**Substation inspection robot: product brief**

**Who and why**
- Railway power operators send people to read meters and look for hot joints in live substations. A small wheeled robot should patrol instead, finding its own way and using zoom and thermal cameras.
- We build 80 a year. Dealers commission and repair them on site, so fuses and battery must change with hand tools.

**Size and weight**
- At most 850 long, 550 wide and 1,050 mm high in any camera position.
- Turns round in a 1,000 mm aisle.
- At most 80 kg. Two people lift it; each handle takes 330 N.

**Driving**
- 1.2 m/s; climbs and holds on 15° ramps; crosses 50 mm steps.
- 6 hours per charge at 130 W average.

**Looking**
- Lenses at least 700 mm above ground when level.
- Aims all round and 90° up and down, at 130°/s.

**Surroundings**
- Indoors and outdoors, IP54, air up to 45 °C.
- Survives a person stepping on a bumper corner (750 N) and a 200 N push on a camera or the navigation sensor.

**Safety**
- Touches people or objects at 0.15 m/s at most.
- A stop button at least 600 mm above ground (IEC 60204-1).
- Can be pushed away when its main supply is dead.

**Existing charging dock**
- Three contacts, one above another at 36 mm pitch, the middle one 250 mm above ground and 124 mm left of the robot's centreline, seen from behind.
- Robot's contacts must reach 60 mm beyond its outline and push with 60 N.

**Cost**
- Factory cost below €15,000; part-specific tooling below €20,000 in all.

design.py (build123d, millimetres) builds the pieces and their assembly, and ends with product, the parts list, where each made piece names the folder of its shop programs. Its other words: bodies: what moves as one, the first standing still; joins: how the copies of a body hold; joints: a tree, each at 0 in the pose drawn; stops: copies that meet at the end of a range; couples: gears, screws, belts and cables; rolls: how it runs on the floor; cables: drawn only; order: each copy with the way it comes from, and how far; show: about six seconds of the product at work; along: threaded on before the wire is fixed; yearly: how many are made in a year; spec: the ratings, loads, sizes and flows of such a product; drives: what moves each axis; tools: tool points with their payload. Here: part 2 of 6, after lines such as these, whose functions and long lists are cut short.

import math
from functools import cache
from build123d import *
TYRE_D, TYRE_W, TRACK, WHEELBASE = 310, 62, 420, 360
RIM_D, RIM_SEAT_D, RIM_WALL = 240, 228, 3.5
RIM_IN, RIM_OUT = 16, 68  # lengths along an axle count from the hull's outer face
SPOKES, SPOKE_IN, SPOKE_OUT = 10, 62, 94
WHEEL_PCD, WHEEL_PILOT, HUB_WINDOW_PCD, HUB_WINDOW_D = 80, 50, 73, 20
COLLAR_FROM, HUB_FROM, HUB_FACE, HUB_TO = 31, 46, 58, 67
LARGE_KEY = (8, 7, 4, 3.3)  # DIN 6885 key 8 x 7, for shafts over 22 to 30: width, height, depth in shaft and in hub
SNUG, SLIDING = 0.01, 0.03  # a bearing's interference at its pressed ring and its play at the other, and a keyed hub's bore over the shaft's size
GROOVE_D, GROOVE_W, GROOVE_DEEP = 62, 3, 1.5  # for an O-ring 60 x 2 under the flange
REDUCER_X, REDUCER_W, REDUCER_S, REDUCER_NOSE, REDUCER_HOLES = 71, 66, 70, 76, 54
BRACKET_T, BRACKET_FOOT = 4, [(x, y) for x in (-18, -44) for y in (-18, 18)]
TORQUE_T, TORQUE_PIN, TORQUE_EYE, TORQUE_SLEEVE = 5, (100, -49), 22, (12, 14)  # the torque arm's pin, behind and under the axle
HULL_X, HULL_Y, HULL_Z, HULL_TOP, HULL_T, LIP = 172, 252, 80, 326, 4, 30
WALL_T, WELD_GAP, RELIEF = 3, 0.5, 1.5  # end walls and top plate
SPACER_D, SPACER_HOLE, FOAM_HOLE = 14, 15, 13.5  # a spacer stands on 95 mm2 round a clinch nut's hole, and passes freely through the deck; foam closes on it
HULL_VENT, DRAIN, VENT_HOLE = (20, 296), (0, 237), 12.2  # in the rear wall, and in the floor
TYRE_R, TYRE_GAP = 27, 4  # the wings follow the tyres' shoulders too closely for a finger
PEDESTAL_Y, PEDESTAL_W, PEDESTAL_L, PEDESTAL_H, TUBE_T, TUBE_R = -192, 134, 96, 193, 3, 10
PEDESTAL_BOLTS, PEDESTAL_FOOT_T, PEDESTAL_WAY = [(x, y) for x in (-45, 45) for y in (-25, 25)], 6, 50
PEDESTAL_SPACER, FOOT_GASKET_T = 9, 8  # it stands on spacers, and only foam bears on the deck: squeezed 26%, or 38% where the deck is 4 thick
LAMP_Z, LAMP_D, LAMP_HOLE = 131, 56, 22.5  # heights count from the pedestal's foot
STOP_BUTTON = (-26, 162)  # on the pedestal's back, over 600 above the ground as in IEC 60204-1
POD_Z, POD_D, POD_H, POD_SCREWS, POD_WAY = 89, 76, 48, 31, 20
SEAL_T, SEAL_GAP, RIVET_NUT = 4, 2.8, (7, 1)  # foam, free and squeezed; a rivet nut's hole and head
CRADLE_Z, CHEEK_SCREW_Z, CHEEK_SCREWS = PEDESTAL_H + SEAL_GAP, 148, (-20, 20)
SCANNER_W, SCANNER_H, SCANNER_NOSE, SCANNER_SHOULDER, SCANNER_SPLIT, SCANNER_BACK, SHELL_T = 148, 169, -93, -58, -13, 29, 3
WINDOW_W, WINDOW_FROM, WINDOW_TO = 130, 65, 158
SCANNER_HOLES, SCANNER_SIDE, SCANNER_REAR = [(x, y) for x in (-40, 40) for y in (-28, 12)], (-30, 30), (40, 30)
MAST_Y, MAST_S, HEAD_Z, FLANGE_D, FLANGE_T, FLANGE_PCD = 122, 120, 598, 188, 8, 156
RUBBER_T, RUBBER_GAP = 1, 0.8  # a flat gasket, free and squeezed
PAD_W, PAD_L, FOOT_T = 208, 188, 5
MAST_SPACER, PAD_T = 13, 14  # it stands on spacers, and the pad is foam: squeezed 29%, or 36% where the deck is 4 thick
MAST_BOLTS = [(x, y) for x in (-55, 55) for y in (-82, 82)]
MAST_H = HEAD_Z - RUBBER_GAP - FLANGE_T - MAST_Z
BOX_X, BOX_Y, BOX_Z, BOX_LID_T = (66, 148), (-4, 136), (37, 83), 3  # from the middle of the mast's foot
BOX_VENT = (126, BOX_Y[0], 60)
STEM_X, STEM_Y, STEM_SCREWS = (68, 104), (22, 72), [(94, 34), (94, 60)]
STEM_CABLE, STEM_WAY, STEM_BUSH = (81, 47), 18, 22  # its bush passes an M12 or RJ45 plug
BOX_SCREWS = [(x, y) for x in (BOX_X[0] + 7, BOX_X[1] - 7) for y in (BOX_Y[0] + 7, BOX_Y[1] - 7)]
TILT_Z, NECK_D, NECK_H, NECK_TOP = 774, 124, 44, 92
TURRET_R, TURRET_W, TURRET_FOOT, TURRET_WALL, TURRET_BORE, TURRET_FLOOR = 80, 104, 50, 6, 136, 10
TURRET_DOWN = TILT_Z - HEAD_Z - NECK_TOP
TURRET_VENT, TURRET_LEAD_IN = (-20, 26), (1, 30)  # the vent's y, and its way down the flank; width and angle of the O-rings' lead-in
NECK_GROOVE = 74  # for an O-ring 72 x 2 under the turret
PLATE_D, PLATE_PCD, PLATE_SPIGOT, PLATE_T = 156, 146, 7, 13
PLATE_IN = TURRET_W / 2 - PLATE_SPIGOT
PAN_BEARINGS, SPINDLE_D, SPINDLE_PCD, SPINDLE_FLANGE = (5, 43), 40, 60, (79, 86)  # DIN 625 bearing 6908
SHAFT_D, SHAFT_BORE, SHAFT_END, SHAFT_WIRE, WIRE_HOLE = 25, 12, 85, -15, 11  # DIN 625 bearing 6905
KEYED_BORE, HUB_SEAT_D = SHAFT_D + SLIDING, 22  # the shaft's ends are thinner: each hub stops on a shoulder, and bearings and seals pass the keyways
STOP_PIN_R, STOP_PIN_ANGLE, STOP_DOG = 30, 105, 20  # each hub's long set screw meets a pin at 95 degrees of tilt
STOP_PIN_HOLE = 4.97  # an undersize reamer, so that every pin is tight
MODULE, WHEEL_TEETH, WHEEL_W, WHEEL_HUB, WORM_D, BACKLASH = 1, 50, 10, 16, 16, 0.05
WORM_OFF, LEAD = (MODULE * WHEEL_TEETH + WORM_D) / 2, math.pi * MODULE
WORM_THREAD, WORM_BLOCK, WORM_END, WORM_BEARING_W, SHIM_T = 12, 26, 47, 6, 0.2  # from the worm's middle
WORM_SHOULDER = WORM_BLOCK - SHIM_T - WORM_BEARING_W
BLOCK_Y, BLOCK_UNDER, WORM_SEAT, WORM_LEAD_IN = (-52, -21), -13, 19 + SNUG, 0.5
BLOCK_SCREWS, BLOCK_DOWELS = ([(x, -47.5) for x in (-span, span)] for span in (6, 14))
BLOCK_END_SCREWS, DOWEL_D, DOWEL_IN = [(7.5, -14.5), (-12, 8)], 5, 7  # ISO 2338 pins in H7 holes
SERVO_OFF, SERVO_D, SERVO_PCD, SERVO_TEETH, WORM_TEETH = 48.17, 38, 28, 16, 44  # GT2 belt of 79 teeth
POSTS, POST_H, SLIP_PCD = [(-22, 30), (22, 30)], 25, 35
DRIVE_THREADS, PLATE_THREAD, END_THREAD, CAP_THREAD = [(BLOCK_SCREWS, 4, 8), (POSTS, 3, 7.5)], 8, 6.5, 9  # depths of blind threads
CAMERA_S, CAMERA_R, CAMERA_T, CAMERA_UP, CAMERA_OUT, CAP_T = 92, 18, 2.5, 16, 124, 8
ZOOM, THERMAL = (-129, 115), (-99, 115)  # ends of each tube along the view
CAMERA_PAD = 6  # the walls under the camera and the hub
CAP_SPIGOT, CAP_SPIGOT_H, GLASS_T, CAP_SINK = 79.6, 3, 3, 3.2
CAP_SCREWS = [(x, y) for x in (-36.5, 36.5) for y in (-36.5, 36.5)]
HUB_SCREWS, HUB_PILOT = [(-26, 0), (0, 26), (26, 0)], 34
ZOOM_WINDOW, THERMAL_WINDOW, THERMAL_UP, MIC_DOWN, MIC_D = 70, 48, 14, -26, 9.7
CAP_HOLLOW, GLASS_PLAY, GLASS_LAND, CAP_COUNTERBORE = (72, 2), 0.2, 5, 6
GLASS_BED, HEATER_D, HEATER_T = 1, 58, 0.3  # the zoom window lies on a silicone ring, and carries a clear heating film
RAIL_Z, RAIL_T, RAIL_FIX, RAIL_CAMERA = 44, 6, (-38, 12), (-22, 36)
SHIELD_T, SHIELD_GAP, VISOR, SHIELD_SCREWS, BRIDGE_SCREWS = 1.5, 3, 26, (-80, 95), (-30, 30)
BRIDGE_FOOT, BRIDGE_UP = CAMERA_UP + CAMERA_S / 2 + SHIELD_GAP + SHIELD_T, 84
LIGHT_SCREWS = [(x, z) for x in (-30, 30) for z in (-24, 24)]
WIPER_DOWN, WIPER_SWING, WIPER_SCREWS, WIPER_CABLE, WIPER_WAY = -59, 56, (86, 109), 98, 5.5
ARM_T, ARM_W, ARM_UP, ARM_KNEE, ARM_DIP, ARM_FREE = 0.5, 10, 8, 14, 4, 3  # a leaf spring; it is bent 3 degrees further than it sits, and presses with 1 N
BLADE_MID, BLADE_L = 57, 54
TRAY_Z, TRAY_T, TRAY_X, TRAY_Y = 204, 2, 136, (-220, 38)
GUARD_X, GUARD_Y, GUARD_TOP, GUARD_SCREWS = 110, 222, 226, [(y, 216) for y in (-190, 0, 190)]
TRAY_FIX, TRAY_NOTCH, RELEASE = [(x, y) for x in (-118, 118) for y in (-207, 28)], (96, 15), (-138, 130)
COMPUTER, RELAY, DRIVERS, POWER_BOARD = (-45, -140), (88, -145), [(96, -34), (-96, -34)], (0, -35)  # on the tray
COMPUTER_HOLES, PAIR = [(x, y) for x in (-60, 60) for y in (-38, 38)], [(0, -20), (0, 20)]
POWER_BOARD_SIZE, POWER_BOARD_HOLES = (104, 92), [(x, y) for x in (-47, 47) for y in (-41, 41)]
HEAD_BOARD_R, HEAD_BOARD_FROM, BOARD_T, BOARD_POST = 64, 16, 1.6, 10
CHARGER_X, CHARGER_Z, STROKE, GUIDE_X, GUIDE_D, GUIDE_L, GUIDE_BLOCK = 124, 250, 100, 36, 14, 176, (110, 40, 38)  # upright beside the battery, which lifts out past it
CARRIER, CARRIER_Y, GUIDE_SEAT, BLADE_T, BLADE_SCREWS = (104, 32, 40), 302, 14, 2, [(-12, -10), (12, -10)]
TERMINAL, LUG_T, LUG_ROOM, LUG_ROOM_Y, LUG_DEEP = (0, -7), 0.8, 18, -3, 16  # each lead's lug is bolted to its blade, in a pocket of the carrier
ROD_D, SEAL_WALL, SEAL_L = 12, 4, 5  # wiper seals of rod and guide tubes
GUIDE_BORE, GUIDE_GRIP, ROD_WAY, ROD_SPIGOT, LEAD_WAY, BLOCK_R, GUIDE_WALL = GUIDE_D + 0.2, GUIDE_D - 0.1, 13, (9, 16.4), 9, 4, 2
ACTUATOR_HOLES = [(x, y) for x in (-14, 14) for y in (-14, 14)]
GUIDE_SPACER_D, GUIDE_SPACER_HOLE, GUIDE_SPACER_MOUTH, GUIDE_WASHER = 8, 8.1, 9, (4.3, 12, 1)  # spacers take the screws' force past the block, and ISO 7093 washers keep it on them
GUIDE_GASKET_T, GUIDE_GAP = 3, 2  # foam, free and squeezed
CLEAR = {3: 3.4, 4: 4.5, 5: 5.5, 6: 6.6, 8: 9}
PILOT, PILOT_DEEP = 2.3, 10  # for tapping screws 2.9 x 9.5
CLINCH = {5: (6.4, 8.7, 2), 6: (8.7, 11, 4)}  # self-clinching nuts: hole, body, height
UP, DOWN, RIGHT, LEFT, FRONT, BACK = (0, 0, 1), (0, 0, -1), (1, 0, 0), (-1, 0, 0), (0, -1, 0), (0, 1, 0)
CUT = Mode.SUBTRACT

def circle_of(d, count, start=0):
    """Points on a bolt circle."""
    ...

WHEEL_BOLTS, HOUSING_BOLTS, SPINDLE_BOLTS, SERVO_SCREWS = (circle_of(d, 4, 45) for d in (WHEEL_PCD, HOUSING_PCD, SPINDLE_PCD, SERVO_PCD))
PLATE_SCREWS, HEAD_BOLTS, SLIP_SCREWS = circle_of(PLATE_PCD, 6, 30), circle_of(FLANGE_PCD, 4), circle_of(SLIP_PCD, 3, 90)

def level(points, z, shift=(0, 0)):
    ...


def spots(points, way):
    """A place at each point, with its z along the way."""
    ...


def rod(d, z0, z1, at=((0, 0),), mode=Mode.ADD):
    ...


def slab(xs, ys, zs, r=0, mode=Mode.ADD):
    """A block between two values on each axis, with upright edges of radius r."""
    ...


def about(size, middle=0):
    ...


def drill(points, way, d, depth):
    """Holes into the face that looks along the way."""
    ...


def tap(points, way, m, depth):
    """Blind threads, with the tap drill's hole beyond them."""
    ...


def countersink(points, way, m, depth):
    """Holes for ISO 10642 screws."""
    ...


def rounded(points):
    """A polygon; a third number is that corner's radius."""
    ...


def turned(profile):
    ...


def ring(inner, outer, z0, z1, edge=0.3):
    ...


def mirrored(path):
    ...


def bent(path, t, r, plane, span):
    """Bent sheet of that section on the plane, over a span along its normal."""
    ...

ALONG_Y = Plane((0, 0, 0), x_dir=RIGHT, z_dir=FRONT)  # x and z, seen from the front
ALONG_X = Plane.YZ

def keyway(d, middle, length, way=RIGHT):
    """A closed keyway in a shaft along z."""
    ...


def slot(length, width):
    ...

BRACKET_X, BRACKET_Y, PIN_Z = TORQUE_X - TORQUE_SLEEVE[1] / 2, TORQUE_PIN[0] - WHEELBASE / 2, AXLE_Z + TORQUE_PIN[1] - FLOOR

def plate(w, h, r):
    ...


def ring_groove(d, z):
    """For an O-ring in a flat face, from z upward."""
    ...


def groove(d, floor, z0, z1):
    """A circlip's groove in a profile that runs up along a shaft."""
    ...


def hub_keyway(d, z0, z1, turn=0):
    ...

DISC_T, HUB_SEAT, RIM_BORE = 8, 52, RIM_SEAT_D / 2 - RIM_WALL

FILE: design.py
RIM = [(WHEEL_PILOT / 2, HUB_FACE, 0.5), (HUB_SEAT, HUB_FACE), (HUB_SEAT + 3, HUB_FACE + 1.5), (RIM_BORE - 6, HUB_FACE + 1.5), (RIM_BORE - 1, HUB_FACE - 3), (RIM_BORE, RIM_IN), (RIM_SEAT_D / 2 + 3, RIM_IN, 1.5),
       (RIM_SEAT_D / 2 + 3, RIM_IN + 4), (RIM_SEAT_D / 2, RIM_IN + 4), (RIM_SEAT_D / 2, RIM_OUT - 5), (RIM_D / 2, RIM_OUT - 5), (RIM_D / 2, RIM_OUT, 1.5),
       (RIM_BORE - 2, RIM_OUT), (RIM_BORE - 6, HUB_FACE + DISC_T), (WHEEL_PILOT / 2, HUB_FACE + DISC_T, 0.5)]


def spoke_window():
    """A teardrop between two spokes."""
    small, large = 6.5, 12
    a = math.asin((large - small) / (SPOKE_OUT - 4 - SPOKE_IN))
    p, q = (SPOKE_IN - small * math.sin(a), small * math.cos(a)), (SPOKE_OUT - 4 - large * math.sin(a), large * math.cos(a))
    with BuildSketch() as window:
        with BuildLine():
            Line(p, q)
            ThreePointArc(q, (SPOKE_OUT - 4 + large, 0), (q[0], -q[1]))
            Line((q[0], -q[1]), (p[0], -p[1]))
            ThreePointArc((p[0], -p[1]), (SPOKE_IN - small, 0), p)
        make_face()
    return window.sketch


@cache
def make_rim():
    with BuildPart() as rim:
        turned(RIM)
        rod(CLEAR[8], HUB_FACE, RIM_OUT, WHEEL_BOLTS, CUT)
        for k in range(SPOKES):
            extrude(Pos(0, 0, RIM_OUT) * Rot(0, 0, 360 * k / SPOKES) * spoke_window(), RIM_OUT - HUB_FACE, dir=DOWN, mode=CUT)
    return rim.part


@cache
def make_tyre():
    middle, seat, tread = TRACK / 2 - HULL_X, RIM_SEAT_D / 2 - 3, TYRE_D / 2  # it is stretched on to the rim
    z0, z1 = about(TYRE_W, middle)
    with BuildPart() as tyre:
        with BuildSketch(Plane.XZ):
            add(rounded([(seat, RIM_IN + 4), (seat + 3, RIM_IN + 4), (seat + 3, RIM_IN), (seat + 9, z0, 7), (tread, z0, TYRE_R), (tread, z1 - 1, TYRE_R), (RIM_D / 2 + 3, z1 - 1, 2),
                         (RIM_D / 2 + 0.1, RIM_OUT - 5), (seat, RIM_OUT - 5)]))
            with Locations(*[(tread, middle - 0.5 + z) for z in about(14)]):
                Rectangle(5, 3, mode=CUT)  # tread grooves
        revolve(axis=Axis.Z)
    return tyre.part


REDUCER_BOLTS = [(y, z) for y in about(REDUCER_HOLES) for z in about(REDUCER_HOLES)]


@cache
def make_torque_arm():
    """The reducer hangs on its axle, and this arm only keeps it from turning."""
    half, (x, y), eye = REDUCER_S / 2 + 2, TORQUE_PIN, TORQUE_EYE / 2 + 7
    with BuildPart() as arm:
        extrude(rounded([(-half, -half, 8), (half, -half, 20), (x - eye, y - eye, 20), (x + eye, y - eye, eye - 1), (x + eye, y + eye - 4, eye - 1), (half, half, 12), (-half, half, 8)]), TORQUE_T, dir=UP)
        rod(48, 0, TORQUE_T, mode=CUT)
        rod(CLEAR[5], 0, TORQUE_T, REDUCER_BOLTS, CUT)
        rod(TORQUE_EYE, 0, TORQUE_T, [TORQUE_PIN], CUT)
    return arm.part


@cache
def make_reducer_bracket():
    """Holds the torque arm's pin. Its outer face is x = 0, and it stands on z = 0."""
    with BuildPart() as bracket:
        bent([(-54, 0), (0, 0), (0, PIN_Z + 14)], BRACKET_T, BRACKET_T, ALONG_Y, about(56))
        drill([(0, 0, PIN_Z)], RIGHT, CLINCH[6][0], BRACKET_T)
        drill(level(BRACKET_FOOT, BRACKET_T), UP, CLINCH[6][0], BRACKET_T)
    return bracket.part


GUARD_NUTS = [(x, s * y) for x, y in TRAY_FIX if x > 0 for s in (1, -1)]  # one piece serves both sides
RELEASE_SCREWS = [p[:2] for p in level(PAIR, 0, RELEASE)]


@cache
def make_belt_guard():
    """Covers a belt and its pulleys, carries the tray, and leads the tray's heat into the hull's wall."""
    wall, under = HULL_X - HULL_T, TRAY_Z - TRAY_T
    with BuildPart() as guard:
        bent([(GUARD_X, under), (wall, under), (wall, GUARD_TOP)], TRAY_T, TRAY_T, ALONG_Y, about(2 * GUARD_Y))
        drill([(wall, y, z) for y, z in GUARD_SCREWS], RIGHT, CLINCH[5][0], TRAY_T)
        drill(level(GUARD_NUTS, TRAY_Z), UP, CLINCH[5][0], TRAY_T)
        drill([(-x, -y, TRAY_Z) for x, y in RELEASE_SCREWS], UP, CLEAR[4], TRAY_T)
    return guard.part


@cache
def make_tray():
    with BuildPart() as tray:
        bent([(-TRAY_X, 16), (-TRAY_X, 0), (TRAY_X, 0), (TRAY_X, 16)], TRAY_T, TRAY_T, ALONG_Y, (-TRAY_Y[1], -TRAY_Y[0]))
        rod(CLEAR[5], 0, TRAY_T, TRAY_FIX, CUT)
        slab(about(TRAY_NOTCH[0]), (TRAY_NOTCH[1], TRAY_Y[1] + 10), (0, TRAY_T), 8, CUT)  # the cables go down here
        drill(level(TRAY_SCREWS, TRAY_T), UP, CLEAR[4], TRAY_T)
        drill(level(POWER_BOARD_HOLES, TRAY_T, POWER_BOARD), UP, 4.2, TRAY_T)
    return tray.part


TRAY_SCREWS = [p[:2] for holes, unit in ((COMPUTER_HOLES, COMPUTER), (PAIR, RELAY), *[(PAIR, d) for d in DRIVERS]) for p in level(holes, 0, unit)]


@cache
def make_power_board():
    with BuildPart() as board:
        extrude(plate(*POWER_BOARD_SIZE, 3), BOARD_T)
        rod(3.2, 0, BOARD_T, POWER_BOARD_HOLES, CUT)
    return board.part


@cache
def make_head_board():
    with BuildPart() as board:
        with BuildSketch() as outline:
            Circle(HEAD_BOARD_R)
            with Locations((0, HEAD_BOARD_FROM)):
                Rectangle(3 * HEAD_BOARD_R, 3 * HEAD_BOARD_R, align=(Align.CENTER, Align.MAX), mode=CUT)
            fillet(outline.vertices(), 3)
        extrude(amount=BOARD_T)
        rod(3.2, 0, BOARD_T, POSTS, CUT)
    return board.part


# ---- Charging slide; z is the way it runs out
GUIDES = [(-GUIDE_X, 0), (GUIDE_X, 0)]
WIPED = [(GUIDES, GUIDE_D), ([(0, 0)], ROD_D)]


@cache
def make_guide_block():
    w, h, length = GUIDE_BLOCK
    with BuildPart() as block:
        slab(about(w), about(h), (0, length), BLOCK_R)
        rod(GUIDE_BORE, 0, length, GUIDES, CUT)
        rod(ROD_WAY, 0, length, mode=CUT)
        with Locations(*level(ACTUATOR_HOLES, length)):
            CounterSinkHole(GUIDE_SPACER_HOLE / 2, GUIDE_SPACER_MOUTH / 2, length, 90)
        for at, d in WIPED:
            rod(d + 2 * SEAL_WALL, length - SEAL_L, length, at, CUT)
    return block.part


@cache
def make_guide_gasket():
    with BuildPart() as gasket:
        extrude(plate(*GUIDE_BLOCK[:2], BLOCK_R), GUIDE_GASKET_T)
        rod(GUIDE_D + 2, 0, GUIDE_GASKET_T, [(x, 0) for x in BLADES], CUT)
        rod(GUIDE_SPACER_D, 0, GUIDE_GASKET_T, ACTUATOR_HOLES, CUT)
    return gasket.part


GUIDE_TUBE = ring(GUIDE_D - 2 * GUIDE_WALL, GUIDE_D, 0, GUIDE_L, 0.5)  # knurled where the carrier grips it


@cache
def make_guide_tube():
    with BuildPart() as tube:
        turned(GUIDE_TUBE)
    return tube.part


BLADES = (-GUIDE_X, 0, GUIDE_X)
CARRIER_SCREWS, LUG_ROOMS = [(x + u, v) for x in BLADES for u, v in BLADE_SCREWS], [(x, LUG_ROOM_Y) for x in BLADES]
EARTH_Y, EARTH_W, EARTH_DEEP = 2.5, 4, 8  # the groove for the middle blade's lead


def earth_groove():
    return Pos(GUIDE_X / 2, EARTH_Y) * slot(GUIDE_X + EARTH_W, EARTH_W)


@cache
def make_contact_carrier():
    w, h, length = CARRIER
    with BuildPart() as carrier:
        slab(about(w), about(h), (0, length), BLOCK_R)
        rod(GUIDE_GRIP, 0, GUIDE_SEAT, GUIDES, CUT)
        rod(LEAD_WAY, 0, length, GUIDES, CUT)
        rod(ROD_SPIGOT[0] + 0.2, 0, length, mode=CUT)
        rod(ROD_WAY, ROD_SPIGOT[1], length, mode=CUT)
        rod(LUG_ROOM, length - LUG_DEEP, length, LUG_ROOMS, CUT)
        extrude(Pos(0, 0, length) * earth_groove(), EARTH_DEEP, dir=DOWN, mode=CUT)
        rod(PILOT, length - PILOT_DEEP, length, CARRIER_SCREWS, CUT)
    return carrier.part


@cache
def make_contact_blade():
    with BuildPart() as blade:
        bent([(-15, 0), (13, 0), (13, 20)], BLADE_T, 4, ALONG_X, about(32))
        rod(3.2, 0, BLADE_T, BLADE_SCREWS, CUT)
        rod(CLEAR[4], 0, BLADE_T, [TERMINAL], CUT)
    return blade.part


# ---- Pedestal and scanner
def box_tube(w, length, high):
    extrude(plate(w, length, TUBE_R), high)
    extrude(plate(w - 2 * TUBE_T, length - 2 * TUBE_T, TUBE_R - TUBE_T), high, mode=CUT)


@cache
def make_pedestal():
    with BuildPart() as tube:
        box_tube(PEDESTAL_W, PEDESTAL_L, PEDESTAL_H)
        drill([(0, -PEDESTAL_L / 2, LAMP_Z)], FRONT, LAMP_HOLE, TUBE_T)
        drill([(STOP_BUTTON[0], PEDESTAL_L / 2, STOP_BUTTON[1])], BACK, LAMP_HOLE, TUBE_T)
        for s in (1, -1):
            x, way = s * PEDESTAL_W / 2, (s, 0, 0)
            drill([(x, 0, POD_Z)], way, POD_WAY, TUBE_T)
            drill([(x, 0, z) for z in about(2 * POD_SCREWS, POD_Z)], way, 3, TUBE_T)
            drill([(x, y, CHEEK_SCREW_Z) for y in CHEEK_SCREWS], way, RIVET_NUT[0], TUBE_T)
    return tube.part


@cache
def make_pedestal_foot():
    with BuildPart() as foot:
        extrude(plate(PEDESTAL_W - 2 * TUBE_T - 0.2, PEDESTAL_L - 2 * TUBE_T - 0.2, TUBE_R - TUBE_T), PEDESTAL_FOOT_T)
        rod(CLEAR[6], 0, PEDESTAL_FOOT_T, PEDESTAL_BOLTS, CUT)
        rod(PEDESTAL_WAY, 0, PEDESTAL_FOOT_T, mode=CUT)
    return foot.part


@cache
def make_foot_gasket():
    """Seals the pedestal to the deck, and holds the deck down on its frame."""
    with BuildPart() as gasket:
        extrude(plate(PEDESTAL_W - 2, PEDESTAL_L - 2, TUBE_R - 1), FOOT_GASKET_T)
        rod(FOAM_HOLE, 0, FOOT_GASKET_T, PEDESTAL_BOLTS, CUT)
        rod(PEDESTAL_WAY, 0, FOOT_GASKET_T, mode=CUT)
    return gasket.part


@cache
def make_speaker_pod():
    r = POD_D / 2
    with BuildPart() as pod:
        revolve(Plane.XZ * rounded([(25.2, 0), (r, 0), (r, POD_H, 27), (0, POD_H), (0, POD_H - 3), (21, POD_H - 3, 10), (22, 20), (25.2, 20)]), Axis.Z)
        rod(3, 25, POD_H, [(0, 0), *circle_of(14, 6), *circle_of(28, 12)], CUT)  # grille
        rod(CLEAR[3], 0, POD_H, circle_of(2 * POD_SCREWS, 2), CUT)
        rod(7, 6, POD_H, circle_of(2 * POD_SCREWS, 2), CUT)
    return pod.part


@cache
def make_pedestal_gasket():
    with BuildPart() as gasket:
        extrude(plate(PEDESTAL_W - 3, PEDESTAL_L, TUBE_R), SEAL_T)
        extrude(plate(PEDESTAL_W - 17, PEDESTAL_L - 16, 3), SEAL_T, mode=CUT)
    return gasket.part


@cache
def make_scanner_cradle():
    """Closes the pedestal; slots in its cheeks level the scanner. Its underside is z = 0."""
    half, drop, bend = PEDESTAL_W / 2 + RIVET_NUT[1], CRADLE_Z - CHEEK_SCREW_Z + 12, 2 * WALL_T
    with BuildPart() as cradle:
        bent([(-half, -drop), (-half, 0), (half, 0), (half, -drop)], WALL_T, WALL_T, ALONG_Y, about(66))
        flat = half + WALL_T - bend
        extrude(rounded([(-flat, -66, 10), (flat, -66, 10), (flat, PEDESTAL_L / 2, 8), (-flat, PEDESTAL_L / 2, 8)]), WALL_T, dir=UP)
        rod(CLEAR[5], 0, WALL_T, SCANNER_HOLES, CUT)
        rod(26, 0, WALL_T, mode=CUT)
        for y in CHEEK_SCREWS:
            extrude(Plane((0, y, CHEEK_SCREW_Z - CRADLE_Z), x_dir=UP, z_dir=RIGHT) * slot(8, CLEAR[5]), PEDESTAL_W, both=True, mode=CUT)
    return cradle.part


def scanner_plan(inset, back):
    """Straight sides and a bowed front."""
    x, y = SCANNER_W / 2 - inset, SCANNER_SHOULDER + inset / 2
    with BuildSketch() as plan:
        with BuildLine():
            ThreePointArc((-x, y), (0, SCANNER_NOSE + inset), (x, y))
            Polyline((x, y), (x, back), (-x, back), (-x, y))
        make_face()
        fillet(plan.vertices().group_by(Axis.Y)[0], 26 - inset)
    return plan.sketch


@cache
def make_scanner_frame():
    with BuildPart() as frame:
        extrude(scanner_plan(0, SCANNER_SPLIT), SCANNER_H, dir=UP)
        fillet([e for e in frame.edges().group_by(Axis.Z)[-1] if e.center().Y < SCANNER_SPLIT - 1], 4)
        extrude(scanner_plan(SHELL_T, 0), SCANNER_H - SHELL_T, dir=UP, mode=CUT)
        x = WINDOW_W / 2
        extrude(ALONG_Y.offset(30) * rounded([(-x, WINDOW_FROM, 18), (x, WINDOW_FROM, 18), (x, WINDOW_TO, 5), (-x, WINDOW_TO, 5)]), 80, dir=FRONT, mode=CUT)
        for s in (1, -1):
            drill([(s * SCANNER_W / 2, *SCANNER_SIDE)], (s, 0, 0), CLEAR[4], SHELL_T)
    return frame.part


@cache
def make_scanner_hood():
    x, top = SCANNER_W / 2 + 4, SCANNER_H + 10
    with BuildPart() as hood:
        extrude(ALONG_Y.offset(-SCANNER_BACK) * rounded([(-x, 0), (x, 0), (x, top, 6), (-x, top, 6)]), SCANNER_BACK - SCANNER_SPLIT, dir=FRONT)
        slab(about(2 * x - 2 * SHELL_T), (SCANNER_SPLIT + SHELL_T, SCANNER_BACK - SHELL_T), (0, top - SHELL_T), mode=CUT)
        slab(about(SCANNER_W - 2 * SHELL_T + 0.6), (SCANNER_SPLIT, 0), (0, SCANNER_H - SHELL_T), mode=CUT)
        drill([(x, SCANNER_BACK, SCANNER_REAR[1]) for x in about(2 * SCANNER_REAR[0])], BACK, CLEAR[4], SHELL_T)
    return hood.part


# ---- Mast and radio box
def foot_plate(t, bolt_holes, inset=0):
    extrude(plate(PAD_W - 2 * inset, PAD_L - 2 * inset, 16 - inset), t)
    rod(bolt_holes, 0, t, MAST_BOLTS, CUT)
    rod(96, 0, t, mode=CUT)
    rod(STEM_WAY, 0, t, [STEM_CABLE], CUT)


@cache
def make_mast_pad():
    """Seals the mast to the deck, and holds the deck down on its frame."""
    with BuildPart() as pad:
        foot_plate(PAD_T, FOAM_HOLE, 0.5)
    return pad.part


@cache
def make_mast_foot():
    with BuildPart() as foot:
        foot_plate(FOOT_T, CLEAR[6])
        rod(4, 0, FOOT_T, STEM_SCREWS, CUT)
    return foot.part


@cache
def make_mast():
    with BuildPart() as mast:
        box_tube(MAST_S, MAST_S, MAST_H)
    return mast.part


def flange_plate(t, bolt_holes):
    rod(FLANGE_D, 0, t)
    extrude(plate(MAST_S - 2 * TUBE_T, MAST_S - 2 * TUBE_T, TUBE_R - TUBE_T), t, mode=CUT)
    rod(bolt_holes, 0, t, HEAD_BOLTS, CUT)


@cache
def make_mast_flange():
    with BuildPart() as flange:
        flange_plate(FLANGE_T, 8)
    return flange.part


@cache
def make_flange_gasket():
    with BuildPart() as gasket:
        flange_plate(RUBBER_T, CLEAR[8])
    return gasket.part


def inside(span, by):
    return span[0] + by, span[1] - by


@cache
def make_radio_box():
    with BuildPart() as box:
        slab(BOX_X, BOX_Y, BOX_Z, 7)
        slab(STEM_X, STEM_Y, (0, BOX_Z[0]), 6)
        slab(inside(BOX_X, SHELL_T), inside(BOX_Y, SHELL_T), (BOX_Z[0] + SHELL_T, BOX_Z[1]), 4, CUT)
        slab(inside(STEM_X, SHELL_T), inside(STEM_Y, SHELL_T), (5, BOX_Z[1]), 3, CUT)
        rod(9, BOX_Z[0] + 1, BOX_Z[1], BOX_SCREWS)
        rod(PILOT, BOX_Z[1] - PILOT_DEEP, BOX_Z[1], BOX_SCREWS, CUT)
        rod(CLEAR[4], 0, 5, STEM_SCREWS, CUT)
        rod(STEM_WAY, 0, 5, [STEM_CABLE], CUT)
        drill([BOX_VENT], FRONT, VENT_HOLE, SHELL_T)
    return box.part


@cache
def make_radio_gasket():
    with BuildPart() as gasket:
        slab(BOX_X, BOX_Y, (0, RUBBER_T), 7)
        slab(inside(BOX_X, 11), inside(BOX_Y, 11), (0, RUBBER_T), 4, CUT)
        rod(3.2, 0, RUBBER_T, BOX_SCREWS, CUT)
    return gasket.part


@cache
def make_radio_lid():
    with BuildPart() as lid:
        slab(inside(BOX_X, -1.8), inside(BOX_Y, -1.8), (-6, BOX_LID_T), 8.8)
        fillet(lid.edges().group_by(Axis.Z)[-1], 2)
        slab(inside(BOX_X, -0.3), inside(BOX_Y, -0.3), (-6, 0), 7.3, CUT)  # a skirt locates the lid and sheds the rain
        rod(3.2, 0, BOX_LID_T, BOX_SCREWS, CUT)
    return lid.part


# ---- Pan joint; heights count from the mast's flange
PAN_BEARING_D, PAN_BEARING_W, PAN_SHOULDER, PAN_TOP = 62, 12, 52, 70
PAN_WELLS, WELL_D, WELL_DEEP = circle_of(92, 12, 15), 14, 38  # lightening holes under the neck
PAN_CLIP = PAN_BEARINGS[1] + PAN_BEARING_W
PAN_SEAT, PAN_JOURNAL, TILT_JOURNAL = (PAN_BEARING_D - SNUG) / 2, SPINDLE_D - SNUG, SHAFT_D - SNUG  # the outer rings are pressed in, and both shafts slide into the inner ones
PAN_BASE = [(27.5, 0, 0.5), (FLANGE_D / 2, 0, 0.5), (FLANGE_D / 2, FLANGE_T, 2), (56, FLANGE_T, 3), (56, PAN_SHOULDER, 1), (38, PAN_SHOULDER), (38, PAN_TOP, 1), (PAN_SEAT, PAN_TOP, 0.8),
            (PAN_SEAT, PAN_CLIP + 2.15), (32.5, PAN_CLIP + 2.15), (32.5, PAN_CLIP), (PAN_SEAT, PAN_CLIP), (PAN_SEAT, PAN_BEARINGS[0]), (27.5, PAN_BEARINGS[0])]


def drive_threads():
    """Where a worm drive and its encoder are pinned and screwed under z = 0."""
    for points, m, depth in DRIVE_THREADS:
        tap(level(points, 0), DOWN, m, depth)
    dowel_holes(level(BLOCK_DOWELS, 0), DOWN)


def dowel_holes(points, way, d=DOWEL_D):
    """Reamed, with the drill's hole beyond."""
    drill(points, way, d, DOWEL_IN)
    drill(points, way, DOWEL_D - 0.2, DOWEL_IN + 1)


def kidney(inner, outer, start, sweep):
    with BuildSketch() as shape:
        SlotArc(CenterArc((0, 0), (inner + outer) / 2, start, sweep, mode=Mode.PRIVATE), outer - inner)
    return shape.sketch


@cache
def make_pan_base():
    with BuildPart() as base:
        turned(PAN_BASE)
        rod(CLEAR[8], 0, FLANGE_T, HEAD_BOLTS, CUT)
        drive_threads()
        drill(level(PAN_WELLS, PAN_SHOULDER), UP, WELL_D, WELL_DEEP)
    return base.part


PAN_SPACER = ring(56, PAN_BEARING_D - 0.2, 0, PAN_BEARINGS[1] - PAN_BEARINGS[0] - PAN_BEARING_W)


@cache
def make_pan_spacer():
    with BuildPart() as spacer:
        turned(PAN_SPACER)
    return spacer.part


SPINDLE_SPACER = ring(SPINDLE_D + 0.2, 46, 0, PAN_BEARINGS[1] - PAN_BEARINGS[0] - PAN_BEARING_W)  # between the inner rings


@cache
def make_spindle_spacer():
    with BuildPart() as spacer:
        turned(SPINDLE_SPACER)
    return spacer.part


WHEEL_CLIP = WHEEL_HUB + WHEEL_W / 2  # from the face that carries a drive to the circlip behind its wheel
WHEEL_KEY, HEAD_KEY_L, CAMERA_KEY_L = WHEEL_CLIP / 2, 18, 14
SPINDLE_STEP, SPINDLE_BORE = 12, 33
SPINDLE = [(SHAFT_BORE / 2, -32, 0.5), (SHAFT_D / 2, -32, 0.8), *groove(SHAFT_D, 23.9, -WHEEL_CLIP - 1.3, -WHEEL_CLIP), (SHAFT_D / 2, 0), (PAN_JOURNAL / 2, 0, 0.8),
           *groove(PAN_JOURNAL, 37.5, PAN_BEARINGS[0] - 1.85, PAN_BEARINGS[0]), (PAN_JOURNAL / 2, PAN_CLIP), (22.5, PAN_CLIP, 0.8), (22.5, SPINDLE_FLANGE[0]),
           (38, SPINDLE_FLANGE[0], 0.5), (38, SPINDLE_FLANGE[1], 0.5), (SPINDLE_D / 2 - 0.03, SPINDLE_FLANGE[1]), (SPINDLE_D / 2 - 0.03, NECK_TOP + 6, 0.8),
           (SPINDLE_BORE / 2, NECK_TOP + 6, 1), (SPINDLE_BORE / 2, SPINDLE_STEP), (SHAFT_BORE / 2, SPINDLE_STEP)]  # DIN 471 grooves


@cache
def make_pan_spindle():
    with BuildPart() as spindle:
        turned(SPINDLE)
        keyway(SHAFT_D, -WHEEL_KEY, HEAD_KEY_L, BACK)
        rod(CLEAR[5], *SPINDLE_FLANGE, SPINDLE_BOLTS, CUT)
    return spindle.part


NECK = [(NECK_D / 2 - 4, NECK_TOP - NECK_H, 0.5), (NECK_D / 2, NECK_TOP - NECK_H, 1), (NECK_D / 2, NECK_TOP, 5), (SPINDLE_D / 2, NECK_TOP, 0.5),
        (SPINDLE_D / 2, SPINDLE_FLANGE[1], 0.5), (NECK_D / 2 - 4, SPINDLE_FLANGE[1], 2)]


@cache
def make_neck():
    """A rain skirt over the pan base."""
    with BuildPart() as neck:
        turned(NECK)
        rod(CLEAR[5], SPINDLE_FLANGE[1], NECK_TOP, SPINDLE_BOLTS, CUT)
        ring_groove(NECK_GROOVE, NECK_TOP - GROOVE_DEEP)
    return neck.part


FLANK = math.atan2(-TURRET_DOWN, TURRET_FOOT) + math.acos(TURRET_R / math.hypot(TURRET_FOOT, TURRET_DOWN))
FLANK_OUT = Vector(math.cos(FLANK), 0, math.sin(FLANK))
TURRET_VENT_AT = FLANK_OUT * TURRET_R + Vector(BACK) * TURRET_VENT[0] + Vector(BACK).cross(FLANK_OUT) * TURRET_VENT[1]


def turret_outline(inset, down):
    """The barrel and the two flanks that run from it to the neck."""
    r, a = TURRET_R - inset, FLANK
    p, foot = (r * math.cos(a), r * math.sin(a)), ((r + down * math.sin(a)) / math.cos(a), -down)
    with BuildSketch(ALONG_Y) as outline:
        with BuildLine():
            ThreePointArc(p, (0, r), (-p[0], p[1]))
            Polyline((-p[0], p[1]), (-foot[0], foot[1]), foot, p)
        make_face()
    return outline.sketch


@cache
def turret_room():
    with BuildPart() as room:
        extrude(turret_outline(TURRET_WALL, TURRET_DOWN - TURRET_FLOOR), TURRET_W / 2 - 12, both=True)
        fillet([e for e in room.edges() if abs(e.center().Y) > 1 or e.center().Z < TURRET_FLOOR + 1 - TURRET_DOWN], 4)
    return room.part


@cache
def make_turret():
    """The tilt axis is y."""
    with BuildPart() as turret:
        extrude(turret_outline(0, TURRET_DOWN), TURRET_W / 2, both=True)
        add(turret_room(), mode=CUT)
        drill([(0, -TURRET_W / 2, 0)], FRONT, TURRET_BORE, TURRET_W)
        for s in (1, -1):
            tap([(x, s * TURRET_W / 2, z) for x, z in PLATE_SCREWS], (0, s, 0), 4, PLATE_THREAD)
            with Locations(*spots([(0, s * TURRET_W / 2, 0)], (0, s, 0))):
                CounterSinkHole(TURRET_BORE / 2 - 1, TURRET_BORE / 2 + TURRET_LEAD_IN[0], 6, 2 * TURRET_LEAD_IN[1])
        drill([TURRET_VENT_AT], FLANK_OUT, 12, TURRET_WALL + 1)
        drill([(0, 0, -TURRET_DOWN)], DOWN, SPINDLE_D, TURRET_FLOOR)
        drill(level(SPINDLE_BOLTS, -TURRET_DOWN), DOWN, 5, TURRET_FLOOR)
    return turret.part


END_PLATE = [(20.99, 0, 0.5), (TURRET_BORE / 2 - 0.05, 0, 0.6), *groove(TURRET_BORE - 0.1, TURRET_BORE - 4, 2, 5.3), (TURRET_BORE / 2 - 0.05, PLATE_SPIGOT), (PLATE_D / 2, PLATE_SPIGOT),
             (PLATE_D / 2, PLATE_T, 1), (27, PLATE_T), (27, PLATE_T + 5, 1.5), (13.5, PLATE_T + 5, 0.5), (13.5, 16.3), (18.5, 16.3), (18.5, 9), (20.99, 9)]  # seats of bearing 6905 and seal


POCKET_DEEP = 9
STOP_PINS = [circle_of(2 * STOP_PIN_R, 1, 270 + s * STOP_PIN_ANGLE)[0] for s in (1, -1)]


def plate_pockets():
    return [kidney(28, 60, start, 25) for start in (-40, 195)]


@cache
def make_end_plate():
    with BuildPart() as end:
        turned(END_PLATE)
        rod(CLEAR[4], PLATE_SPIGOT, PLATE_T, PLATE_SCREWS, CUT)
        drive_threads()
        dowel_holes(level(STOP_PINS, PLATE_T), UP, STOP_PIN_HOLE)
        for pocket in plate_pockets():
            extrude(pocket, POCKET_DEEP, dir=UP, mode=CUT)
    return end.part


# ---- Worm drive of pan and tilt: the joint's axis is z, the worm lies along x
WORM_TIP, WORM_ROOT = WORM_D / 2 + MODULE, WORM_D / 2 - 1.25 * MODULE
WORM_JOURNAL, WORM_NECK, WORM_BLEND, WORM_FLAT, FLAT_DEEP = 8 + SNUG / 2, 11, 0.8, (29.5, 37.5), 0.5

def worm_blank(journal):
    r, neck = journal / 2, WORM_NECK / 2
    return [(0, -WORM_BLOCK), (r, -WORM_BLOCK, 0.4), (r, -WORM_SHOULDER), (neck, -WORM_SHOULDER), (neck, -WORM_THREAD, WORM_BLEND), (WORM_TIP, -WORM_THREAD),
            (WORM_TIP, WORM_THREAD), (neck, WORM_THREAD, WORM_BLEND), (neck, WORM_SHOULDER), (r, WORM_SHOULDER), (r, WORM_END, 0.5), (0, WORM_END)]


def worm_gap(r):
    """Width of the worm's groove at a radius."""
    return LEAD / 2 + 2 * (r - WORM_D / 2) * math.tan(math.radians(20))


@cache
def make_worm():
    """One start, right hand; at z = 0 its groove looks along +y."""
    def at(r, z):
        return r * math.cos(2 * math.pi * z / LEAD), r * math.sin(2 * math.pi * z / LEAD)

    radii = [WORM_ROOT + (WORM_TIP - WORM_ROOT) * k / 8 for k in range(9)]
    flank = [at(r, worm_gap(r) / 2) for r in radii]
    other = [(x, -y) for x, y in flank]
    with BuildSketch() as across:
        with BuildLine():
            ThreePointArc(other[0], (WORM_ROOT, 0), flank[0])
            Spline(*flank)
            ThreePointArc(flank[-1], (-WORM_TIP, 0), other[-1])
            Spline(*other)
        make_face()
    step = WORM_THREAD / 8
    with BuildPart() as worm:
        turned(worm_blank(WORM_JOURNAL))  # its flanks are cut, hardened and run in with the wheel, and only its journals are ground
        rod(2 * WORM_TIP, -WORM_THREAD, WORM_THREAD, mode=CUT)
        for z in (k * step for k in range(-8, 8)):
            face = (Pos(0, 0, z) * Rot(0, 0, 90 + 360 * z / LEAD) * across.sketch).face()
            add(Solid.extrude_linear_with_rotation(face, (0, 0, z), (0, 0, step), 360 * step / LEAD))
        slab((WORM_JOURNAL / 2 - FLAT_DEEP, WORM_JOURNAL), about(WORM_JOURNAL), WORM_FLAT, mode=CUT)
    return worm.part


WHEEL_BOSS, WHEEL_GRUB = 20, 9.5  # the hub's radius, and the height of the set screw that clamps the key
WHEEL_HUB_SHAPE = [(KEYED_BORE / 2, WHEEL_W / 2), (WHEEL_BOSS, WHEEL_W / 2), (WHEEL_BOSS, WHEEL_HUB - 2), (15, WHEEL_HUB), (KEYED_BORE / 2, WHEEL_HUB, 0.5)]
KEY_TOP = SHAFT_D / 2 - LARGE_KEY[2] + LARGE_KEY[1]


def wheel_flank(radius, z, side):
    """The angle at which the worm's thread, rolled round the wheel, leaves a flank at that radius and height."""
    pitch, near, far = MODULE * WHEEL_TEETH / 2, 0.0, WORM_TIP + 0.3

    def thread_at(out):
        return LEAD * math.atan2(z, out) / math.tau + side * (worm_gap(math.hypot(out, z)) - BACKLASH) / 2

    for _ in range(30):
        out = (near + far) / 2
        along = (WORM_OFF - out - pitch) * 0.001 / (thread_at(out + 0.001) - thread_at(out))
        near, far = (out, far) if math.hypot(WORM_OFF - out, along) > radius else (near, out)
    return math.atan2(along, WORM_OFF - out) - (along - thread_at(out)) / pitch


def wheel_outline(z):
    """The teeth at one height, one of them on the x axis; root and tip follow the worm's round."""
    root, tip = WORM_OFF - math.sqrt((WORM_TIP + 0.2 * MODULE) ** 2 - z * z), MODULE * (WHEEL_TEETH / 2 + 1 + math.tanh(z * z / 7) / 2)
    flanks = {s: [(r, wheel_flank(r, z, s)) for r in (root, root + 0.2 * (tip - root), (root + tip) / 2, tip)] for s in (1, -1)}
    edges = []
    for k in range(WHEEL_TEETH):
        rise, fall, following = [[(r * math.cos(b), r * math.sin(b), z) for r, a in flanks[s] for b in [a + math.tau * (k + n) / WHEEL_TEETH]] for n, s in ((0, -1), (0, 1), (1, -1))]
        edges += [Edge.make_spline(rise, parameters=[0, 0.2, 0.5, 1]), Edge.make_line(rise[-1], fall[-1]), Edge.make_spline(fall[::-1], parameters=[0, 0.5, 0.8, 1]), Edge.make_line(fall[0], following[0])]
    return Wire(edges)


@cache
def make_worm_wheel():
    """A catalogue wheel, hobbed with a throat so that it meets the worm along a line: 210 MPa at 5 N m."""
    with BuildPart() as wheel:
        add(Solid.make_loft([wheel_outline(WHEEL_W * k / 6) for k in range(-3, 4)]))
        turned(WHEEL_HUB_SHAPE)
        rod(KEYED_BORE, -WHEEL_W / 2, WHEEL_HUB, mode=CUT)
        hub_keyway(SHAFT_D, -WHEEL_W / 2, WHEEL_HUB)
        drill([(WHEEL_BOSS, 0, WHEEL_GRUB)], RIGHT, 5, WHEEL_BOSS - KEY_TOP)
    return wheel.part


def block_outline():
    with BuildSketch() as outline:
        add(rounded([(x, y, 1) for x, y in ((-WORM_BLOCK, BLOCK_Y[0]), (WORM_BLOCK, BLOCK_Y[0]), (WORM_BLOCK, BLOCK_Y[1]), (-WORM_BLOCK, BLOCK_Y[1]))]))
        Circle(MODULE * (WHEEL_TEETH + 5) / 2, mode=CUT)  # room for the wheel
    return outline.sketch


def block_end(s):
    return [(s * WORM_BLOCK, v - WORM_OFF, -u) for u, v in BLOCK_END_SCREWS]


@cache
def make_worm_housing():
    with BuildPart() as block:
        extrude(Pos(0, 0, BLOCK_UNDER) * block_outline(), WHEEL_HUB - BLOCK_UNDER, dir=UP)
        with Locations(*spots([(WORM_BLOCK, -WORM_OFF, 0)], RIGHT)):  # H7: the worm slides in with both bearings on it
            CounterSinkHole(WORM_SEAT / 2, WORM_SEAT / 2 + WORM_LEAD_IN, 2 * WORM_BLOCK, 90)
        rod(DOWEL_D, BLOCK_UNDER, WHEEL_HUB, BLOCK_DOWELS, CUT)
        rod(CLEAR[4], BLOCK_UNDER, WHEEL_HUB, BLOCK_SCREWS, CUT)
        for s in (1, -1):
            tap(block_end(s), (s, 0, 0), 3, END_THREAD)
    return block.part


def bearing_keeper():
    rod(15.5, 0, WALL_T, mode=CUT)  # bears on the outer ring only
    rod(CLEAR[3], 0, WALL_T, BLOCK_END_SCREWS, CUT)


@cache
def make_servo_plate():
    r = SERVO_D / 2
    with BuildPart() as mount:
        extrude(rounded([(0.5 - WHEEL_HUB, -r, 2), (SERVO_OFF + r, -r, 12), (SERVO_OFF + r, r, 12), (0.5 - WHEEL_HUB, r, 2)]), WALL_T, dir=UP)
        bearing_keeper()
        extrude(Pos(SERVO_OFF, 0) * slot(17.8, 16.3), WALL_T, mode=CUT)  # slots set the belt's tension
        for x, y in SERVO_SCREWS:
            extrude(Pos(SERVO_OFF + x, y) * slot(CLEAR[3] + 1.5, CLEAR[3]), WALL_T, mode=CUT)
    return mount.part


@cache
def make_worm_keeper():
    with BuildPart() as keeper:
        slab((0.5 - WHEEL_HUB, -BLOCK_UNDER), [y + WORM_OFF for y in BLOCK_Y], (0, WALL_T), 2)
        bearing_keeper()
    return keeper.part


@cache
def make_slip_ring_plate():
    with BuildPart() as mount:
        extrude(rounded([(-22, -20, 12), (22, -20, 12), (22, 12), (28, 22), (28, 36, 4), (-28, 36, 4), (-28, 22), (-22, 12)]), WALL_T, dir=UP)
        rod(16, 0, WALL_T, mode=CUT)
        rod(CLEAR[3], 0, WALL_T, POSTS, CUT)
        rod(3, 0, WALL_T, SLIP_SCREWS, CUT)
    return mount.part


# ---- Tilt shaft and cameras
HUB_AT, HUB_ENDS, HUB_FLANGE, HUB_BOSS, HUB_GRUB = CAMERA_OUT - CAMERA_S / 2, (-14, 2), -4, 20, -9
SHAFT_KEYS, SHAFT_STEP = [(SHAFT_D, PLATE_IN - WHEEL_KEY, HEAD_KEY_L)] + [(HUB_SEAT_D, s * (HUB_AT - 6), CAMERA_KEY_L) for s in (1, -1)], HUB_AT + HUB_ENDS[0]
TILT_SHAFT = [(SHAFT_BORE / 2, -SHAFT_END, 0.5), (HUB_SEAT_D / 2, -SHAFT_END, 1), (HUB_SEAT_D / 2, -SHAFT_STEP), (TILT_JOURNAL / 2, -SHAFT_STEP, 0.5),
              *groove(TILT_JOURNAL, 23.9, -PLATE_IN, 1.3 - PLATE_IN), *groove(TILT_JOURNAL, 23.9, PLATE_IN - WHEEL_CLIP - 1.3, PLATE_IN - WHEEL_CLIP),
              (TILT_JOURNAL / 2, SHAFT_STEP, 0.5), (HUB_SEAT_D / 2, SHAFT_STEP), (HUB_SEAT_D / 2, SHAFT_END, 1), (SHAFT_BORE / 2, SHAFT_END, 0.5)]  # DIN 471 grooves


@cache
def make_tilt_shaft():
    with BuildPart() as shaft:
        turned(TILT_SHAFT)
        for d, z, length in SHAFT_KEYS:
            keyway(d, z, length, BACK)
        drill([(0, TILT_JOURNAL / 2, SHAFT_WIRE)], BACK, WIRE_HOLE, TILT_JOURNAL / 2)  # the camera leads go in here
    return shaft.part


HUB_BORE = HUB_SEAT_D + SLIDING
PILOT_RELIEF = 0.3  # behind the hub's pilot, so that only the flange bears
HUB_SEATS = [(HUB_PILOT, HUB_ENDS[1] + PILOT_RELIEF), (HUB_SEAT_D + 3.2, 4.6), (HUB_SEAT_D + 0.2, CAMERA_PAD + 1)]  # in a camera's wall: the hub's pilot, an O-ring 22 x 2, the shaft
CAMERA_HUB = [(HUB_BORE / 2, HUB_ENDS[0], 0.3), (HUB_BOSS, HUB_ENDS[0], 0.5), (HUB_BOSS, HUB_FLANGE), (33, HUB_FLANGE, 0.5), (33, 0, 0.5), (HUB_PILOT / 2 - 0.05, 0),
              (HUB_PILOT / 2 - 0.05, HUB_ENDS[1], 0.5), (HUB_BORE / 2, HUB_ENDS[1], 0.5)]


@cache
def make_camera_hub():
    with BuildPart() as hub:
        turned(CAMERA_HUB)
        hub_keyway(HUB_SEAT_D, *HUB_ENDS, 90)
        countersink(level(HUB_SCREWS, HUB_FLANGE), DOWN, 4, -HUB_FLANGE)  # the heads lie flush, and pass the stop pins at 2.5
        drill([(0, -HUB_BOSS, HUB_GRUB)], FRONT, 5, HUB_BOSS / 2)
    return hub.part


def camera_section(side):
    """The extrusion: y is up, and the hub lies toward side * x."""
    half = CAMERA_S / 2
    with BuildSketch() as room:
        RectangleRounded(CAMERA_S - 2 * CAMERA_T, CAMERA_S - 2 * CAMERA_T, CAMERA_R - CAMERA_T)
        with Locations(*[(1.04 * x, 1.04 * y) for x, y in CAP_SCREWS]):
            Circle(6.5, mode=CUT)  # screw bosses
        fillet([v for v in room.vertices() if min(abs(v.X), abs(v.Y)) > half - CAMERA_R + 1], 1)
        add(rounded([(side * half, -36), (side * (half - CAMERA_PAD), -36), (side * (half - CAMERA_PAD), 16), (side * half, 22)]), mode=CUT)  # pad for the hub
        add(rounded([(-14, -half), (14, -half), (9, CAMERA_PAD - half), (-9, CAMERA_PAD - half)]), mode=CUT)  # rib under the camera
    with BuildSketch() as section:
        RectangleRounded(CAMERA_S, CAMERA_S, CAMERA_R)
        add(rounded([(-9, half - 1), (9, half - 1), (7, half + SHIELD_GAP), (-7, half + SHIELD_GAP)]))  # rib under the sun shield
        add(room.sketch, mode=CUT)
    return section.sketch


def tube_holes(side, wiper):
    """Holes through a camera tube's walls: points, the way that the wall looks, diameter (4 is a thread) and wall."""
    half = CAMERA_S / 2
    holes = [([(side * half, v - CAMERA_UP, u) for u, v in HUB_SCREWS], (side, 0, 0), 4, CAMERA_PAD),
             ([(0, half + SHIELD_GAP, z) for z in SHIELD_SCREWS + BRIDGE_SCREWS], BACK, 4, CAMERA_T + SHIELD_GAP), ([(0, -half, RAIL_Z + z) for z in RAIL_FIX], FRONT, CLEAR[4], CAMERA_PAD)]
    return holes + [([(0, -half, z) for z in WIPER_SCREWS], FRONT, 4, CAMERA_PAD), ([(0, -half, WIPER_CABLE)], FRONT, WIPER_WAY, CAMERA_PAD)] * wiper


def camera_tube(ends, side, wiper):
    with BuildPart() as tube:
        extrude(Pos(0, 0, ends[0]) * camera_section(side), ends[1] - ends[0], dir=UP)
        for z, way in zip(ends, (DOWN, UP)):
            tap(level(CAP_SCREWS, z), way, 3, CAP_THREAD)
        for d, depth in HUB_SEATS:
            drill([(side * CAMERA_S / 2, -CAMERA_UP, 0)], (side, 0, 0), d, depth)
        for holes in tube_holes(side, wiper):
            drill(*holes)
    return tube.part


@cache
def make_zoom_tube():
    return camera_tube(ZOOM, -1, True)


@cache
def make_thermal_tube():
    return camera_tube(THERMAL, 1, False)


def cap():
    """A cap's inner face is z = 0; its spigot enters the tube."""
    extrude(plate(CAMERA_S, CAMERA_S, CAMERA_R), CAP_T)
    rod(CAP_SPIGOT, -CAP_SPIGOT_H, 0)
    rod(CLEAR[3], 0, CAP_T, CAP_SCREWS, CUT)
    rod(CAP_COUNTERBORE, CAP_T - CAP_SINK, CAP_T, CAP_SCREWS, CUT)


def window_seat(d, up, bed=0):
    rod(d + GLASS_PLAY, CAP_T - GLASS_T - bed, CAP_T, [(0, up)], CUT)
    rod(d - 2 * GLASS_LAND, -CAP_SPIGOT_H, CAP_T, [(0, up)], CUT)


@cache
def make_zoom_cap():
    with BuildPart() as front:
        cap()
        window_seat(ZOOM_WINDOW, 0, GLASS_BED)
    return front.part


@cache
def make_window_ring():
    """Keeps the heated glass off the cold cap."""
    with BuildPart() as bed:
        rod(ZOOM_WINDOW, 0, GLASS_BED)
        rod(ZOOM_WINDOW - 2 * GLASS_LAND, 0, GLASS_BED, mode=CUT)
    return bed.part


@cache
def make_thermal_cap():
    with BuildPart() as front:
        cap()
        window_seat(THERMAL_WINDOW, THERMAL_UP)
        rod(MIC_D + 0.1, -CAP_SPIGOT_H, CAP_T, [(0, MIC_DOWN)], CUT)
    return front.part


@cache
def make_rear_cap():
    with BuildPart() as rear:
        cap()
        rod(CAP_HOLLOW[0], -CAP_SPIGOT_H, CAP_HOLLOW[1], mode=CUT)
        rod(12, CAP_HOLLOW[1], CAP_T, mode=CUT)
    return rear.part


@cache
def make_cap_gasket():
    with BuildPart() as gasket:
        extrude(plate(CAMERA_S, CAMERA_S, CAMERA_R), RUBBER_T)
        rod(CAP_SPIGOT + 0.4, 0, RUBBER_T, mode=CUT)
        rod(CLEAR[3], 0, RUBBER_T, CAP_SCREWS, CUT)
    return gasket.part


@cache
def make_camera_rail():
    with BuildPart() as rail:
        extrude(plate(24, 90, 3), RAIL_T)
        rod(4, 0, RAIL_T, [(0, -z) for z in RAIL_FIX], CUT)
        countersink([(0, -z, 0) for z in RAIL_CAMERA], DOWN, 4, RAIL_T)
    return rail.part


def sun_shield(ends):
    x, low, r = CAMERA_S / 2 + SHIELD_GAP, 22, CAMERA_R + 2
    back, front = ends[0] - CAP_T - 4, ends[1] + CAP_T + 2
    with BuildPart() as shield:
        bent([(-x, low), (-x, x), (x, x), (x, low)], SHIELD_T, r, Plane.XY, (back, front + VISOR))
        slab(about(2 * x + 9), (0, x - r), (front, front + VISOR), mode=CUT)
        for s in (1, -1):  # the visor's edge runs forward as it rises round the bend
            cuts = [Plane((s * (x - r), x - r, front + VISOR * a / 90), x_dir=(s * math.cos(b), math.sin(b), 0), z_dir=(math.sin(b), -s * math.cos(b), 0)) for a in range(0, 91, 15) for b in [math.radians(a)]]
            loft([plane * rounded([(r - 2, 0), (r + 4, 0), (r + 4, 2 * VISOR), (r - 2, 2 * VISOR)]) for plane in cuts], mode=CUT)
        drill([(0, x + SHIELD_T, z) for z in SHIELD_SCREWS + BRIDGE_SCREWS], BACK, CLEAR[4], SHIELD_T)
    return shield.part


@cache
def make_zoom_shield():
    return sun_shield(ZOOM)


@cache
def make_thermal_shield():
    return sun_shield(THERMAL)


@cache
def make_bridge():
    """Ties the two cameras over the turret and carries the fill light: x is the view, z is up."""
    rise = BRIDGE_UP - BRIDGE_FOOT
    side = [(CAMERA_OUT - 22 - rise, rise), (CAMERA_OUT - 22, 0), (CAMERA_OUT + 12, 0)]
    with BuildPart() as bridge:
        bent(mirrored(side) + side, WALL_T, WALL_T, ALONG_X, about(84))
        drill([(x, y, WALL_T) for x in BRIDGE_SCREWS for y in about(2 * CAMERA_OUT)], UP, CLEAR[4], WALL_T)
        drill(level(LIGHT_SCREWS, rise + WALL_T), UP, CLEAR[4], WALL_T)
    return bridge.part


def on_arm(y):
    """A point of the wiper arm's underside, beyond its bend."""
    return y, (ARM_KNEE - y) * math.tan(math.radians(ARM_DIP))


@cache
def make_wiper_arm():
    with BuildPart() as arm:
        bent([(-7, 0), (ARM_KNEE, 0), on_arm(BLADE_MID + 4)], ARM_T, 4 * ARM_T, ALONG_X, about(ARM_W))
        with BuildSketch():  # a hole with two flats
            Circle(3.1)
            Rectangle(4.7, 7, mode=Mode.INTERSECT)
        extrude(amount=ARM_T, mode=CUT)
    return arm.part


# ---- Standard parts
@cache
def make_screw(kind, m, length):
    """ISO 4762 cap screw, ISO 7380 button screw or ISO 10642 countersunk screw."""
    d, high = {"ISO4762": ({3: 5.5, 4: 7, 5: 8.5, 6: 10, 8: 13}[m], m), "ISO7380": ({3: 5.7, 4: 7.6, 5: 9.5, 6: 10.5, 8: 14}[m], 0.55 * m), "ISO10642": (2.24 * m, 0)}[kind]
    head = {"ISO4762": [(m / 2, 0), (d / 2, 0), (d / 2, high, 0.1 * m)], "ISO10642": [(m / 2, (m - d) / 2), (d / 2, 0)],
            "ISO7380": [(m / 2, 0), (d / 2, 0), (d / 2, 0.15 * high), (0.42 * d, 0.6 * high), (0.27 * d, high)]}[kind]
    with BuildPart() as screw:
        turned([(0, -length), (m / 2, -length, 0.1 * m), *head, (0, high)])
        with BuildSketch(Plane.XY.offset(high)):
            RegularPolygon((0.4 if kind == "ISO4762" else 0.31) * m, 6, major_radius=False)
        extrude(amount=-0.35 * m, mode=CUT)
    return screw.part


@cache
def make_hexagon_bolt(m, flats, high, length):
    with BuildPart() as bolt:
        with BuildSketch():
            RegularPolygon(flats / 2, 6, major_radius=False)
        extrude(amount=high)
        turned([(0, -length), (m / 2, -length, 0.1 * m), (m / 2, 0), (0, 0)])
    return bolt.part


@cache
def make_tapping_screw():
    with BuildPart() as screw:
        turned([(0, -9.5), (0.3, -9.5), (1.45, -7.2), (1.45, 0), (2.75, 0), (2.75, 2.4, 0.9), (0, 2.4)])
        slab((-1.5, 1.5), (-0.35, 0.35), (1.2, 2.4), mode=CUT)
        slab((-0.35, 0.35), (-1.5, 1.5), (1.2, 2.4), mode=CUT)
    return screw.part


@cache
def make_set_screw(m, length):
    with BuildPart() as screw:
        turned([(0, -length), (m / 2, -length, 0.12 * m), (m / 2, 0), (0, 0)])
        with BuildSketch():
            RegularPolygon(m / 4, 6, major_radius=False)
        extrude(amount=-m / 2, mode=CUT)
    return screw.part
